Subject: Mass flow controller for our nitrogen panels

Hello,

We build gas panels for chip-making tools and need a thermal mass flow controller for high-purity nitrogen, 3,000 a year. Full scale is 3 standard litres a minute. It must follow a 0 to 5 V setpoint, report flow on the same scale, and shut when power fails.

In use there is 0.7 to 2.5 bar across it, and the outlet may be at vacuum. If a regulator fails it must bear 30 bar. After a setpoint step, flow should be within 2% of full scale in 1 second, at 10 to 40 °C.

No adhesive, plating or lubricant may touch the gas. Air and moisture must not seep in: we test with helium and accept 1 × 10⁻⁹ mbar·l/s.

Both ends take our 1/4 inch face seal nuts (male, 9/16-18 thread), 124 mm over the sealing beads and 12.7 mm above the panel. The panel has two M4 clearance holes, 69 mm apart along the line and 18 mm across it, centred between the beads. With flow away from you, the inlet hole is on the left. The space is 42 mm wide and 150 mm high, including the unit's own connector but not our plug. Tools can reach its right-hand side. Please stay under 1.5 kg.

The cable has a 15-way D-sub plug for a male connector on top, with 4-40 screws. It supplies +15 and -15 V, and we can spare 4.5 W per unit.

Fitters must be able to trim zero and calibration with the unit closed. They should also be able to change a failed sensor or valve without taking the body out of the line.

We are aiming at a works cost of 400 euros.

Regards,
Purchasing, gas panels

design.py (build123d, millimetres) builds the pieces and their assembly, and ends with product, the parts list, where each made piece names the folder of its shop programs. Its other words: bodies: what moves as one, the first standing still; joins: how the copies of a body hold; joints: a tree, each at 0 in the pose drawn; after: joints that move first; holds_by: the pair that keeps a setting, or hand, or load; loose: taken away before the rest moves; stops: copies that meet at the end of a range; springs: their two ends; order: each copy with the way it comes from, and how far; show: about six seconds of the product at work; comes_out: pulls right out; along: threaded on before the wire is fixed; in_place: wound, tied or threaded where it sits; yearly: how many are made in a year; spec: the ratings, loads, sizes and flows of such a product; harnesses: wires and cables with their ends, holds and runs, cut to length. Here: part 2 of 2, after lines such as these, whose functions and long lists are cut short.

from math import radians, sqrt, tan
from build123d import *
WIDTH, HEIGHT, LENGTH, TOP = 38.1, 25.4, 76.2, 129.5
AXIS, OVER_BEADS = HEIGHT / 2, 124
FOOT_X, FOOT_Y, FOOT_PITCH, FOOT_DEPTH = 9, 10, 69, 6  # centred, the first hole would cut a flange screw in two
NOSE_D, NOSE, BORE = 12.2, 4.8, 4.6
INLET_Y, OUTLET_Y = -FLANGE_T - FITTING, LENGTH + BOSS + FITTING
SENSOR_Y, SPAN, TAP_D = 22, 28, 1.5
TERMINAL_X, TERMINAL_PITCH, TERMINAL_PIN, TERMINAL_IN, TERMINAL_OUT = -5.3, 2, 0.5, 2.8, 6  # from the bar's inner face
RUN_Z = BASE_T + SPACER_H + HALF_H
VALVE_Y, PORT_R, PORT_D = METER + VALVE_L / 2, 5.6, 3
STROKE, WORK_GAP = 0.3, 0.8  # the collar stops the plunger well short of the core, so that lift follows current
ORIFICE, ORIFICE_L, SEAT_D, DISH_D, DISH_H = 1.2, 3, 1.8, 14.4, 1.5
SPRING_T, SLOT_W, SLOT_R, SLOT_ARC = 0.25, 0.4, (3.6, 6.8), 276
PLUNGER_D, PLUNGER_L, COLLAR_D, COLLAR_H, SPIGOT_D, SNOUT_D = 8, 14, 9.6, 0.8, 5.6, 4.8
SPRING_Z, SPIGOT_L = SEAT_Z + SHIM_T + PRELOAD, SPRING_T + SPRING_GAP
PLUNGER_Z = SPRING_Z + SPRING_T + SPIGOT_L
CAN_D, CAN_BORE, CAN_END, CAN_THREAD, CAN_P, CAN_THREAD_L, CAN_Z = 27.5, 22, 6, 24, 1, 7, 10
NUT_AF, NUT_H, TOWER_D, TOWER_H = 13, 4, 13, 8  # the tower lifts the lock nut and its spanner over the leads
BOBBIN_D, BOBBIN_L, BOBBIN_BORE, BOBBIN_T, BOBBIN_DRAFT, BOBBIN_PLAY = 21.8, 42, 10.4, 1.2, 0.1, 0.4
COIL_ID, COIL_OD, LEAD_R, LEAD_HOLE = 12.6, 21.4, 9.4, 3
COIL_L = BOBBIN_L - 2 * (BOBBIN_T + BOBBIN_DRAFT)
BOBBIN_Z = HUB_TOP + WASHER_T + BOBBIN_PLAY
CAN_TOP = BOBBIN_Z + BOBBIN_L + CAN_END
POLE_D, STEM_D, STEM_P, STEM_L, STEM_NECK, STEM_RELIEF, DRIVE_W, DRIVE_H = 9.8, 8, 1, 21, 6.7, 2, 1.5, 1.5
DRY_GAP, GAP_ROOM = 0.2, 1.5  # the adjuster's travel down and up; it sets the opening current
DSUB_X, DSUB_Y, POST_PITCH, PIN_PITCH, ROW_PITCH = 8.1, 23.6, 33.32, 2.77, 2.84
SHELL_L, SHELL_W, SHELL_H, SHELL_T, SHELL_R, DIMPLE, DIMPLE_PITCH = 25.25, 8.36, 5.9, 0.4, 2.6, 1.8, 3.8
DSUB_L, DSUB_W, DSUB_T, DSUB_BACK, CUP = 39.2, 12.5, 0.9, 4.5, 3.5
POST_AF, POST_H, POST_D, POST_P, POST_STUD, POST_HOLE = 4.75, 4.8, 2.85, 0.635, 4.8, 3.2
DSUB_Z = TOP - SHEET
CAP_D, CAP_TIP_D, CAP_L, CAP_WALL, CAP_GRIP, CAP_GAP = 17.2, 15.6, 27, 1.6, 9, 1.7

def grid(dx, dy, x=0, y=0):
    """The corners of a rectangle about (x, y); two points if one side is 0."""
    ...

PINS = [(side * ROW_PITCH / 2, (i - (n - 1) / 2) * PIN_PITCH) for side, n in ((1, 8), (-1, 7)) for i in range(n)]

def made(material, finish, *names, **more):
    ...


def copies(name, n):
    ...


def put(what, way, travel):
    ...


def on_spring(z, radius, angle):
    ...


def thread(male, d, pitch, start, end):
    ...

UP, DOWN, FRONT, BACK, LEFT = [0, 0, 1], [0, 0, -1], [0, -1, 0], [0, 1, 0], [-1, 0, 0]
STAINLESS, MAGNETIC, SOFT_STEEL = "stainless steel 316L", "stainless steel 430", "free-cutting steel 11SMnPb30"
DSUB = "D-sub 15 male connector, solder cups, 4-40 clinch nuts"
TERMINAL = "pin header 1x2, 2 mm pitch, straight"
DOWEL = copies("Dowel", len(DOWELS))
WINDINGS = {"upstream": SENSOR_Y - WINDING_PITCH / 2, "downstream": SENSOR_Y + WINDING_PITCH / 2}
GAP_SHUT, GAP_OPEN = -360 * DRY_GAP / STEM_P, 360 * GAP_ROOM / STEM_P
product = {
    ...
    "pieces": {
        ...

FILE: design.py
        **made("stainless steel 304", "brushed stainless steel", "Cover", "Cover back"),
        **made("polyester film", "white plastic", "End label", "Top label"),
        **made("TPE", "white plastic", "Port cap"),
        "Flange screw": {"bought": "ISO4762 M3x10 12.9", "finish": "blackened steel"},
        "Block screw": {"bought": "ISO4762 M3x40 12.9", "finish": "blackened steel"},
        "Sensor screw": {"bought": "ISO4762 M3x10 12.9", "finish": "blackened steel"},
        "Valve screw": {"bought": "ISO4762 M4x12 12.9", "finish": "blackened steel"},
        "Housing screw": {"bought": "ISO4762 M2x16", "finish": "stainless steel"},
        "Rail screw": {"bought": "ISO4762 M3x25", "finish": "stainless steel"},
        "Board screw": {"bought": "ISO7045 M3x6", "finish": "stainless steel"},
        "Cover screw": {"bought": "ISO7045 M3x5", "finish": "stainless steel"},
        # Only the wire is bought; it is wound on the tube and drawn as a plain sleeve
        "Sensor winding": {"bought": "heater wire, enamelled nickel-iron 0.038 mm, 1.1 m in 400 turns, 190 ohm 0.08 W",
                           "material": "nickel alloy", "finish": "copper"},
        "Terminal bar": {"bought": TERMINAL, "material": "PBT-GF30", "finish": "black plastic"},
        "Terminal pins": {"bought": TERMINAL, "material": "brass", "finish": "gold"},
        "Inlet screen": {"bought": "filter disc 11.9 x 0.5, 316L wire cloth of 20 micron in a folded rim", "material": STAINLESS,
                         "finish": "stainless steel"},
        "Dowel": {"bought": "ISO2338 2.5x6", "finish": "stainless steel"},
        "Lock nut": {"bought": "thin nut ISO 8675 M8x1", "material": "steel", "finish": "zinc steel",
                     "threads": [thread(False, STEM_D, STEM_P, [0, 0, 0], [0, 0, NUT_H])]},
        "Housing spacer": {"bought": "round spacer M2 x 3, bore 2.2, outside 4", "material": "stainless steel 303", "finish": "stainless steel"},
        "Connector shell": {"bought": DSUB, "material": "steel", "finish": "nickel",
                            "threads": [thread(False, POST_D, POST_P, [x, y, 0], [x, y, -CUP]) for x, y in grid(0, POST_PITCH)]},
        "Connector insert": {"bought": DSUB, "material": "PBT-GF30", "finish": "black plastic"},
        "Connector pin": {"bought": DSUB, "material": "brass", "finish": "gold"},
        "Jack post": {"bought": "D-sub jack post 4-40 x 4.8", "material": "steel", "finish": "zinc steel",
                      "threads": [thread(True, POST_D, POST_P, [0, 0, 0], [0, 0, -POST_STUD])]},
    },
    # The springs' hubs move with the plunger; their rims stay clamped between jet and sleeve
    "bodies": {"frame": ["Meter block-1"], "plunger": ["Plunger-1", "Closing tip-1", "Flat spring-1", "Guide spring-1"],
               "adjuster": ["Adjuster-1"], "nut": ["Lock nut-1"], "inlet cap": ["Port cap-1"], "outlet cap": ["Port cap-2"]},
    "joins": [
        *[[name, "Meter block-1", "press"] for name in DOWEL[:6]], *[[name, "Valve block-1", "press"] for name in DOWEL[6:]],
        ["Thermal strap-1", "Sensor tube-1", "solder"],
        *[[name, "Sensor tube-1", "glue"] for name in copies("Sensor winding", 2)],  # varnish
        *[[name, "Sensor tube-1", "glue"] for name in copies("Sensor housing", 2)],
        *[[name, "Sensor housing-1", "glue"] for name in copies("Terminal bar", 2)],
        *[[f"Sensor winding-{i}", f"Terminal pins-{i}", "solder"] for i in (1, 2)],
        ["Blanket-1", "Sensor housing-1", "glue"], ["Blanket-2", "Sensor housing-2", "glue"],
        # Laser welds without filler, which leave no bead standing; the seams are not drawn
        ["Flat spring-1", "Plunger-1", "weld"], ["Guide spring-1", "Plunger-1", "weld"],
        ["Core-1", "Sleeve-1", "weld"], ["Cover back-1", "Cover-1", "weld"],
        ["Jet-1", "Sleeve-1", "weld"],  # tacked at its rim, pressed home on the shims
        ["Sensor tube-1", "Sensor base-1", "weld"],  # from the gas side, the ends flared flush into the base's lips
        ["Plunger-1", "Closing tip-1", "stake"],
        ["Valve coil-1", "Bobbin-1", "glue"], ["Bobbin-1", "Coil housing-1", "glue"],
        *[[name, "Board-1", "solder"] for name in copies("Connector pin", len(PINS))],
        ["Connector insert-1", "Connector shell-1", "crimp"],
        ["End label-1", "Cover-1", "glue"], ["Top label-1", "Cover-1", "glue"],
    ],
    "joints": [
        {"name": "valve", "type": "slide", "on": "frame", "moves": "plunger", "at": [0, VALVE_Y, HEIGHT + BOBBIN_Z], "axis": UP,
         "range": [0, STROKE]},  # the coil lifts it; it floats on its springs, clear of the bore
        {"name": "gap", "type": "screw", "on": "frame", "moves": "adjuster", "at": [0, VALVE_Y, HEIGHT + CAN_TOP], "axis": UP,
         "pitch": STEM_P, "range": [GAP_SHUT, GAP_OPEN], "after": {"lock": 180}, "holds_by": ["Lock nut-1", "Coil housing-1"]},
        {"name": "lock", "type": "screw", "on": "adjuster", "moves": "nut", "at": [0, VALVE_Y, HEIGHT + CAN_TOP], "axis": UP,
         "pitch": STEM_P, "range": [0, 360 * (STEM_L - GAP_ROOM - CAN_END - TOWER_H) / STEM_P], "comes_out": True},
        {"name": "inlet cap", "type": "slide", "on": "frame", "moves": "inlet cap", "at": [0, INLET_Y + NOSE, AXIS], "axis": FRONT,
         "range": [0, CAP_L], "loose": True},
        {"name": "outlet cap", "type": "slide", "on": "frame", "moves": "outlet cap", "at": [0, OUTLET_Y - NOSE, AXIS], "axis": BACK,
         "range": [0, CAP_L], "loose": True},
    ],
    "stops": [{"joint": "valve", "at": 0, "between": ["Closing tip-1", "Jet-1"]},
              {"joint": "valve", "at": STROKE, "between": ["Plunger-1", "Sleeve-1"]},
              {"joint": "gap", "at": GAP_SHUT, "between": ["Adjuster-1", "Core-1"]},
              {"joint": "gap", "at": GAP_OPEN, "between": ["Adjuster-1", "Coil housing-1"]}],
    "springs": [{"copy": name, "from": ["frame", on_spring(z, DISH_D / 2, SLOT_ARC)], "to": ["plunger", on_spring(z, SPIGOT_D / 2, 120)]}
                for name, z in (("Flat spring-1", PLUNGER_Z - SPIGOT_L), ("Guide spring-1", PLUNGER_Z))],
    # The coil's leads go on before it enters its housing, and are only plugged in at the step named
    "harnesses": [
        {"name": "Sensor", "after": "Board screw-2",
         "ends": {"board": {"board": "Board-1", "ref": "J2"},
                  **{end: {"on": f"Terminal pins-{i + 1}", "by": "solder", "out": UP, "row": BACK, "pitch": TERMINAL_PITCH,
                           "at": [TERMINAL_X - TERMINAL_OUT + 1, y, HEIGHT + RUN_Z + TERMINAL_PIN / 2]}
                     for i, (end, y) in enumerate(WINDINGS.items())}},
         "holds": {"fork": {"at": [-11, SENSOR_Y, HEIGHT + RUN_Z + 16], "along": [1, 0, 1]}},
         "runs": [*[[end, 18, "fork"] for end in WINDINGS], ["fork", 17, "board"]],
         "wires": [["TOP", "board.4", "upstream.1", "AWG32 red PTFE", 0.018], ["MID", "board.3", "upstream.2", "AWG32 white PTFE", 0.018],
                   ["MID", "board.2", "downstream.1", "AWG32 yellow PTFE", 0.018],
                   ["SHUNT", "board.1", "downstream.2", "AWG32 black PTFE", 0.018]]},
        {"name": "Valve", "after": "Board screw-2",
         "ends": {"board": {"board": "Board-1", "ref": "J3", "fitted_in_place": True},
                  "coil": {"on": "Valve coil-1", "by": "lead", "at": [-LEAD_R, VALVE_Y, HEIGHT + BOBBIN_Z + (BOBBIN_L + COIL_L) / 2],
                           "out": UP, "row": BACK, "pitch": 1}},
         "holds": {"exit": {"by": "glue", "on": "Coil housing-1", "at": [-LEAD_R, VALVE_Y, HEIGHT + CAN_TOP - 1], "along": UP}},
         "runs": [{"via": ["coil", CAN_END + 0.4, "exit", 48, [-12, VALVE_Y - 8, HEIGHT + CAN_TOP + 5], "board"], "cover": "sleeve"}],
         "wires": [["COIL", "board.1", "coil.1", "AWG28 red PTFE", 0.1], ["VEE", "board.2", "coil.2", "AWG28 blue PTFE", 0.1]]},
    ],
    "order": [
        # The tube is spun and wound while it is straight, then varnished and bent
        {"group": "element", "steps": [{"put": ["Sensor tube-1"]}, {"put": copies("Sensor winding", 2), "in_place": "wound"}]},
        {"group": "lower half", "steps": [{"put": ["Sensor housing-1"]}, put("Blanket-1", UP, 10),
                                          *[put([f"Terminal bar-{i}", f"Terminal pins-{i}"], UP, 10) for i in (1, 2)]]},
        {"group": "upper half", "steps": [{"put": ["Sensor housing-2"]}, put("Blanket-2", DOWN, 10)]},
        {"group": "sensor", "steps": [
            {"put": ["Sensor base-1"]}, put("@element", UP, 10), put("Thermal strap-1", LEFT, 15),
            {"put": ["@lower half"], "path": [[0, 0, -1], [-20, 0, 0]]},
            put("Housing spacer-1", LEFT, 10), put("Housing spacer-2", [1, 0, 0], 10),
            put("@upper half", UP, 10), put(copies("Housing screw", 2), UP, 20)]},
        {"group": "armature", "steps": [
            {"put": ["Plunger-1"]}, *[put(name, DOWN, 10) for name in ("Guide spring-1", "Spring spacer-1", "Flat spring-1", "Closing tip-1")]]},
        # The bonnet is filled mouth up; the tacked jet keeps it together when it is turned over onto the body
        {"group": "bonnet", "steps": [{"put": ["Sleeve-1"]}, put("Core-1", UP, 10),
                                      *[put(name, DOWN, 30) for name in ("Shim-2", "@armature", "Shim-1", "Jet-1")]]},
        {"group": "spool", "steps": [{"put": ["Bobbin-1"]}, {"put": ["Valve coil-1"], "in_place": "wound"}]},
        {"group": "solenoid", "steps": [{"put": ["Coil housing-1"]}, put("@spool", DOWN, 55), put("Adjuster-1", DOWN, 75)]},
        {"group": "electronics", "steps": [
            {"put": ["Board-1"]}, put(["Connector shell-1", "Connector insert-1", *copies("Connector pin", len(PINS))], UP, 10)]},
        {"group": "cover", "steps": [{"put": ["Cover-1"]}, put("Cover back-1", DOWN, 110)]},
        {"group": "outlet", "steps": [{"put": ["Valve block-1"]}, put(DOWEL[6:], UP, 10)]},
        {"put": ["Meter block-1"]}, put(DOWEL[:2], FRONT, 10), put(DOWEL[2:4], BACK, 10), put(DOWEL[4:6], UP, 10),
        put("Block seal-2", BACK, 10), put("@outlet", BACK, 15), put(copies("Block screw", 4), BACK, 65),
        put("Bypass plug-1", FRONT, 50), put("Inlet screen-1", FRONT, 10),
        put("Block seal-1", FRONT, 10), put("Inlet block-1", FRONT, 15), put(copies("Flange screw", 4), FRONT, 30),
        put("Sensor seal-1", UP, 10), put("@sensor", UP, 15), put(copies("Sensor screw", 4), UP, 25),
        put("Valve seal-1", UP, 10), put("@bonnet", UP, 30), put(copies("Valve screw", 4), UP, 45),
        put("Flux washer-1", UP, 30), put("@solenoid", UP, 35), put("Lock nut-1", UP, 15),
        put("Board rail-1", UP, 30), put(copies("Rail screw", 2), UP, 30),
        put("@electronics", UP, 80), put(copies("Board screw", 2), LEFT, 35),
        put("@cover", UP, 115), put(copies("Cover screw", 2), UP, 10), put(copies("Jack post", 2), UP, 12),
        put("End label-1", FRONT, 10), put("Top label-1", UP, 10), put("Port cap-1", FRONT, 20), put("Port cap-2", BACK, 20),
    ],
    "show": [{"move": {"inlet cap": CAP_L, "outlet cap": CAP_L}, "seconds": 2}, {"move": {"valve": STROKE}, "seconds": 1.5},
             {"move": {"valve": STROKE / 2}, "seconds": 1.5}, {"move": {"valve": 0}, "seconds": 1}],
    "spec": {
        "mates": [["Inlet block-1", "face seal 1/4 male", [0, INLET_Y, AXIS], FRONT],
                  ["Valve block-1", "face seal 1/4 male", [0, OUTLET_Y, AXIS], BACK],
                  ["Meter block-1", "MFC foot", [0, FOOT_Y + FOOT_PITCH / 2, 0], DOWN],
                  ["Connector shell-1", "D-sub 15 male", [DSUB_X, DSUB_Y, DSUB_Z], UP]],
        "wetted": ["Inlet block-1", "Meter block-1", "Valve block-1", "Block seal-1", "Block seal-2", "Sensor seal-1", "Valve seal-1",
                   "Inlet screen-1", "Bypass plug-1", "Sensor base-1", "Sensor tube-1", "Jet-1", "Flat spring-1", "Guide spring-1",
                   "Spring spacer-1", "Shim-1", "Shim-2", "Plunger-1", "Closing tip-1", "Sleeve-1", "Core-1"],
        "vacuum": ["Valve block-1", "Valve seal-1", "Jet-1", "Closing tip-1"], "meets": ["N2"], "bar": 34.5, "range_c": [0, 50],
        "volts": 30, "watts": 3.8,  # +15 V and -15 V about a common; 2.6 W while it controls
        "size": [WIDTH, None, DSUB_Z + SHELL_H], "grams": 1200,
        "loads": [{"in": name, "bar": 34.5} for name in ("Meter block-1", "Sleeve-1", "Sensor tube-1")],
        # 34.5 bar is the line pressure that it bears; it controls with 0.5 to 3 bar across it
        "flows": [{"of": "nitrogen", "bar": 34.5, "in": [0, INLET_Y + 2, AXIS], "out": [0, OUTLET_Y - 2, AXIS],
                   "open": {"valve": STROKE}, "shut": {"valve": 0}}],
    },
}
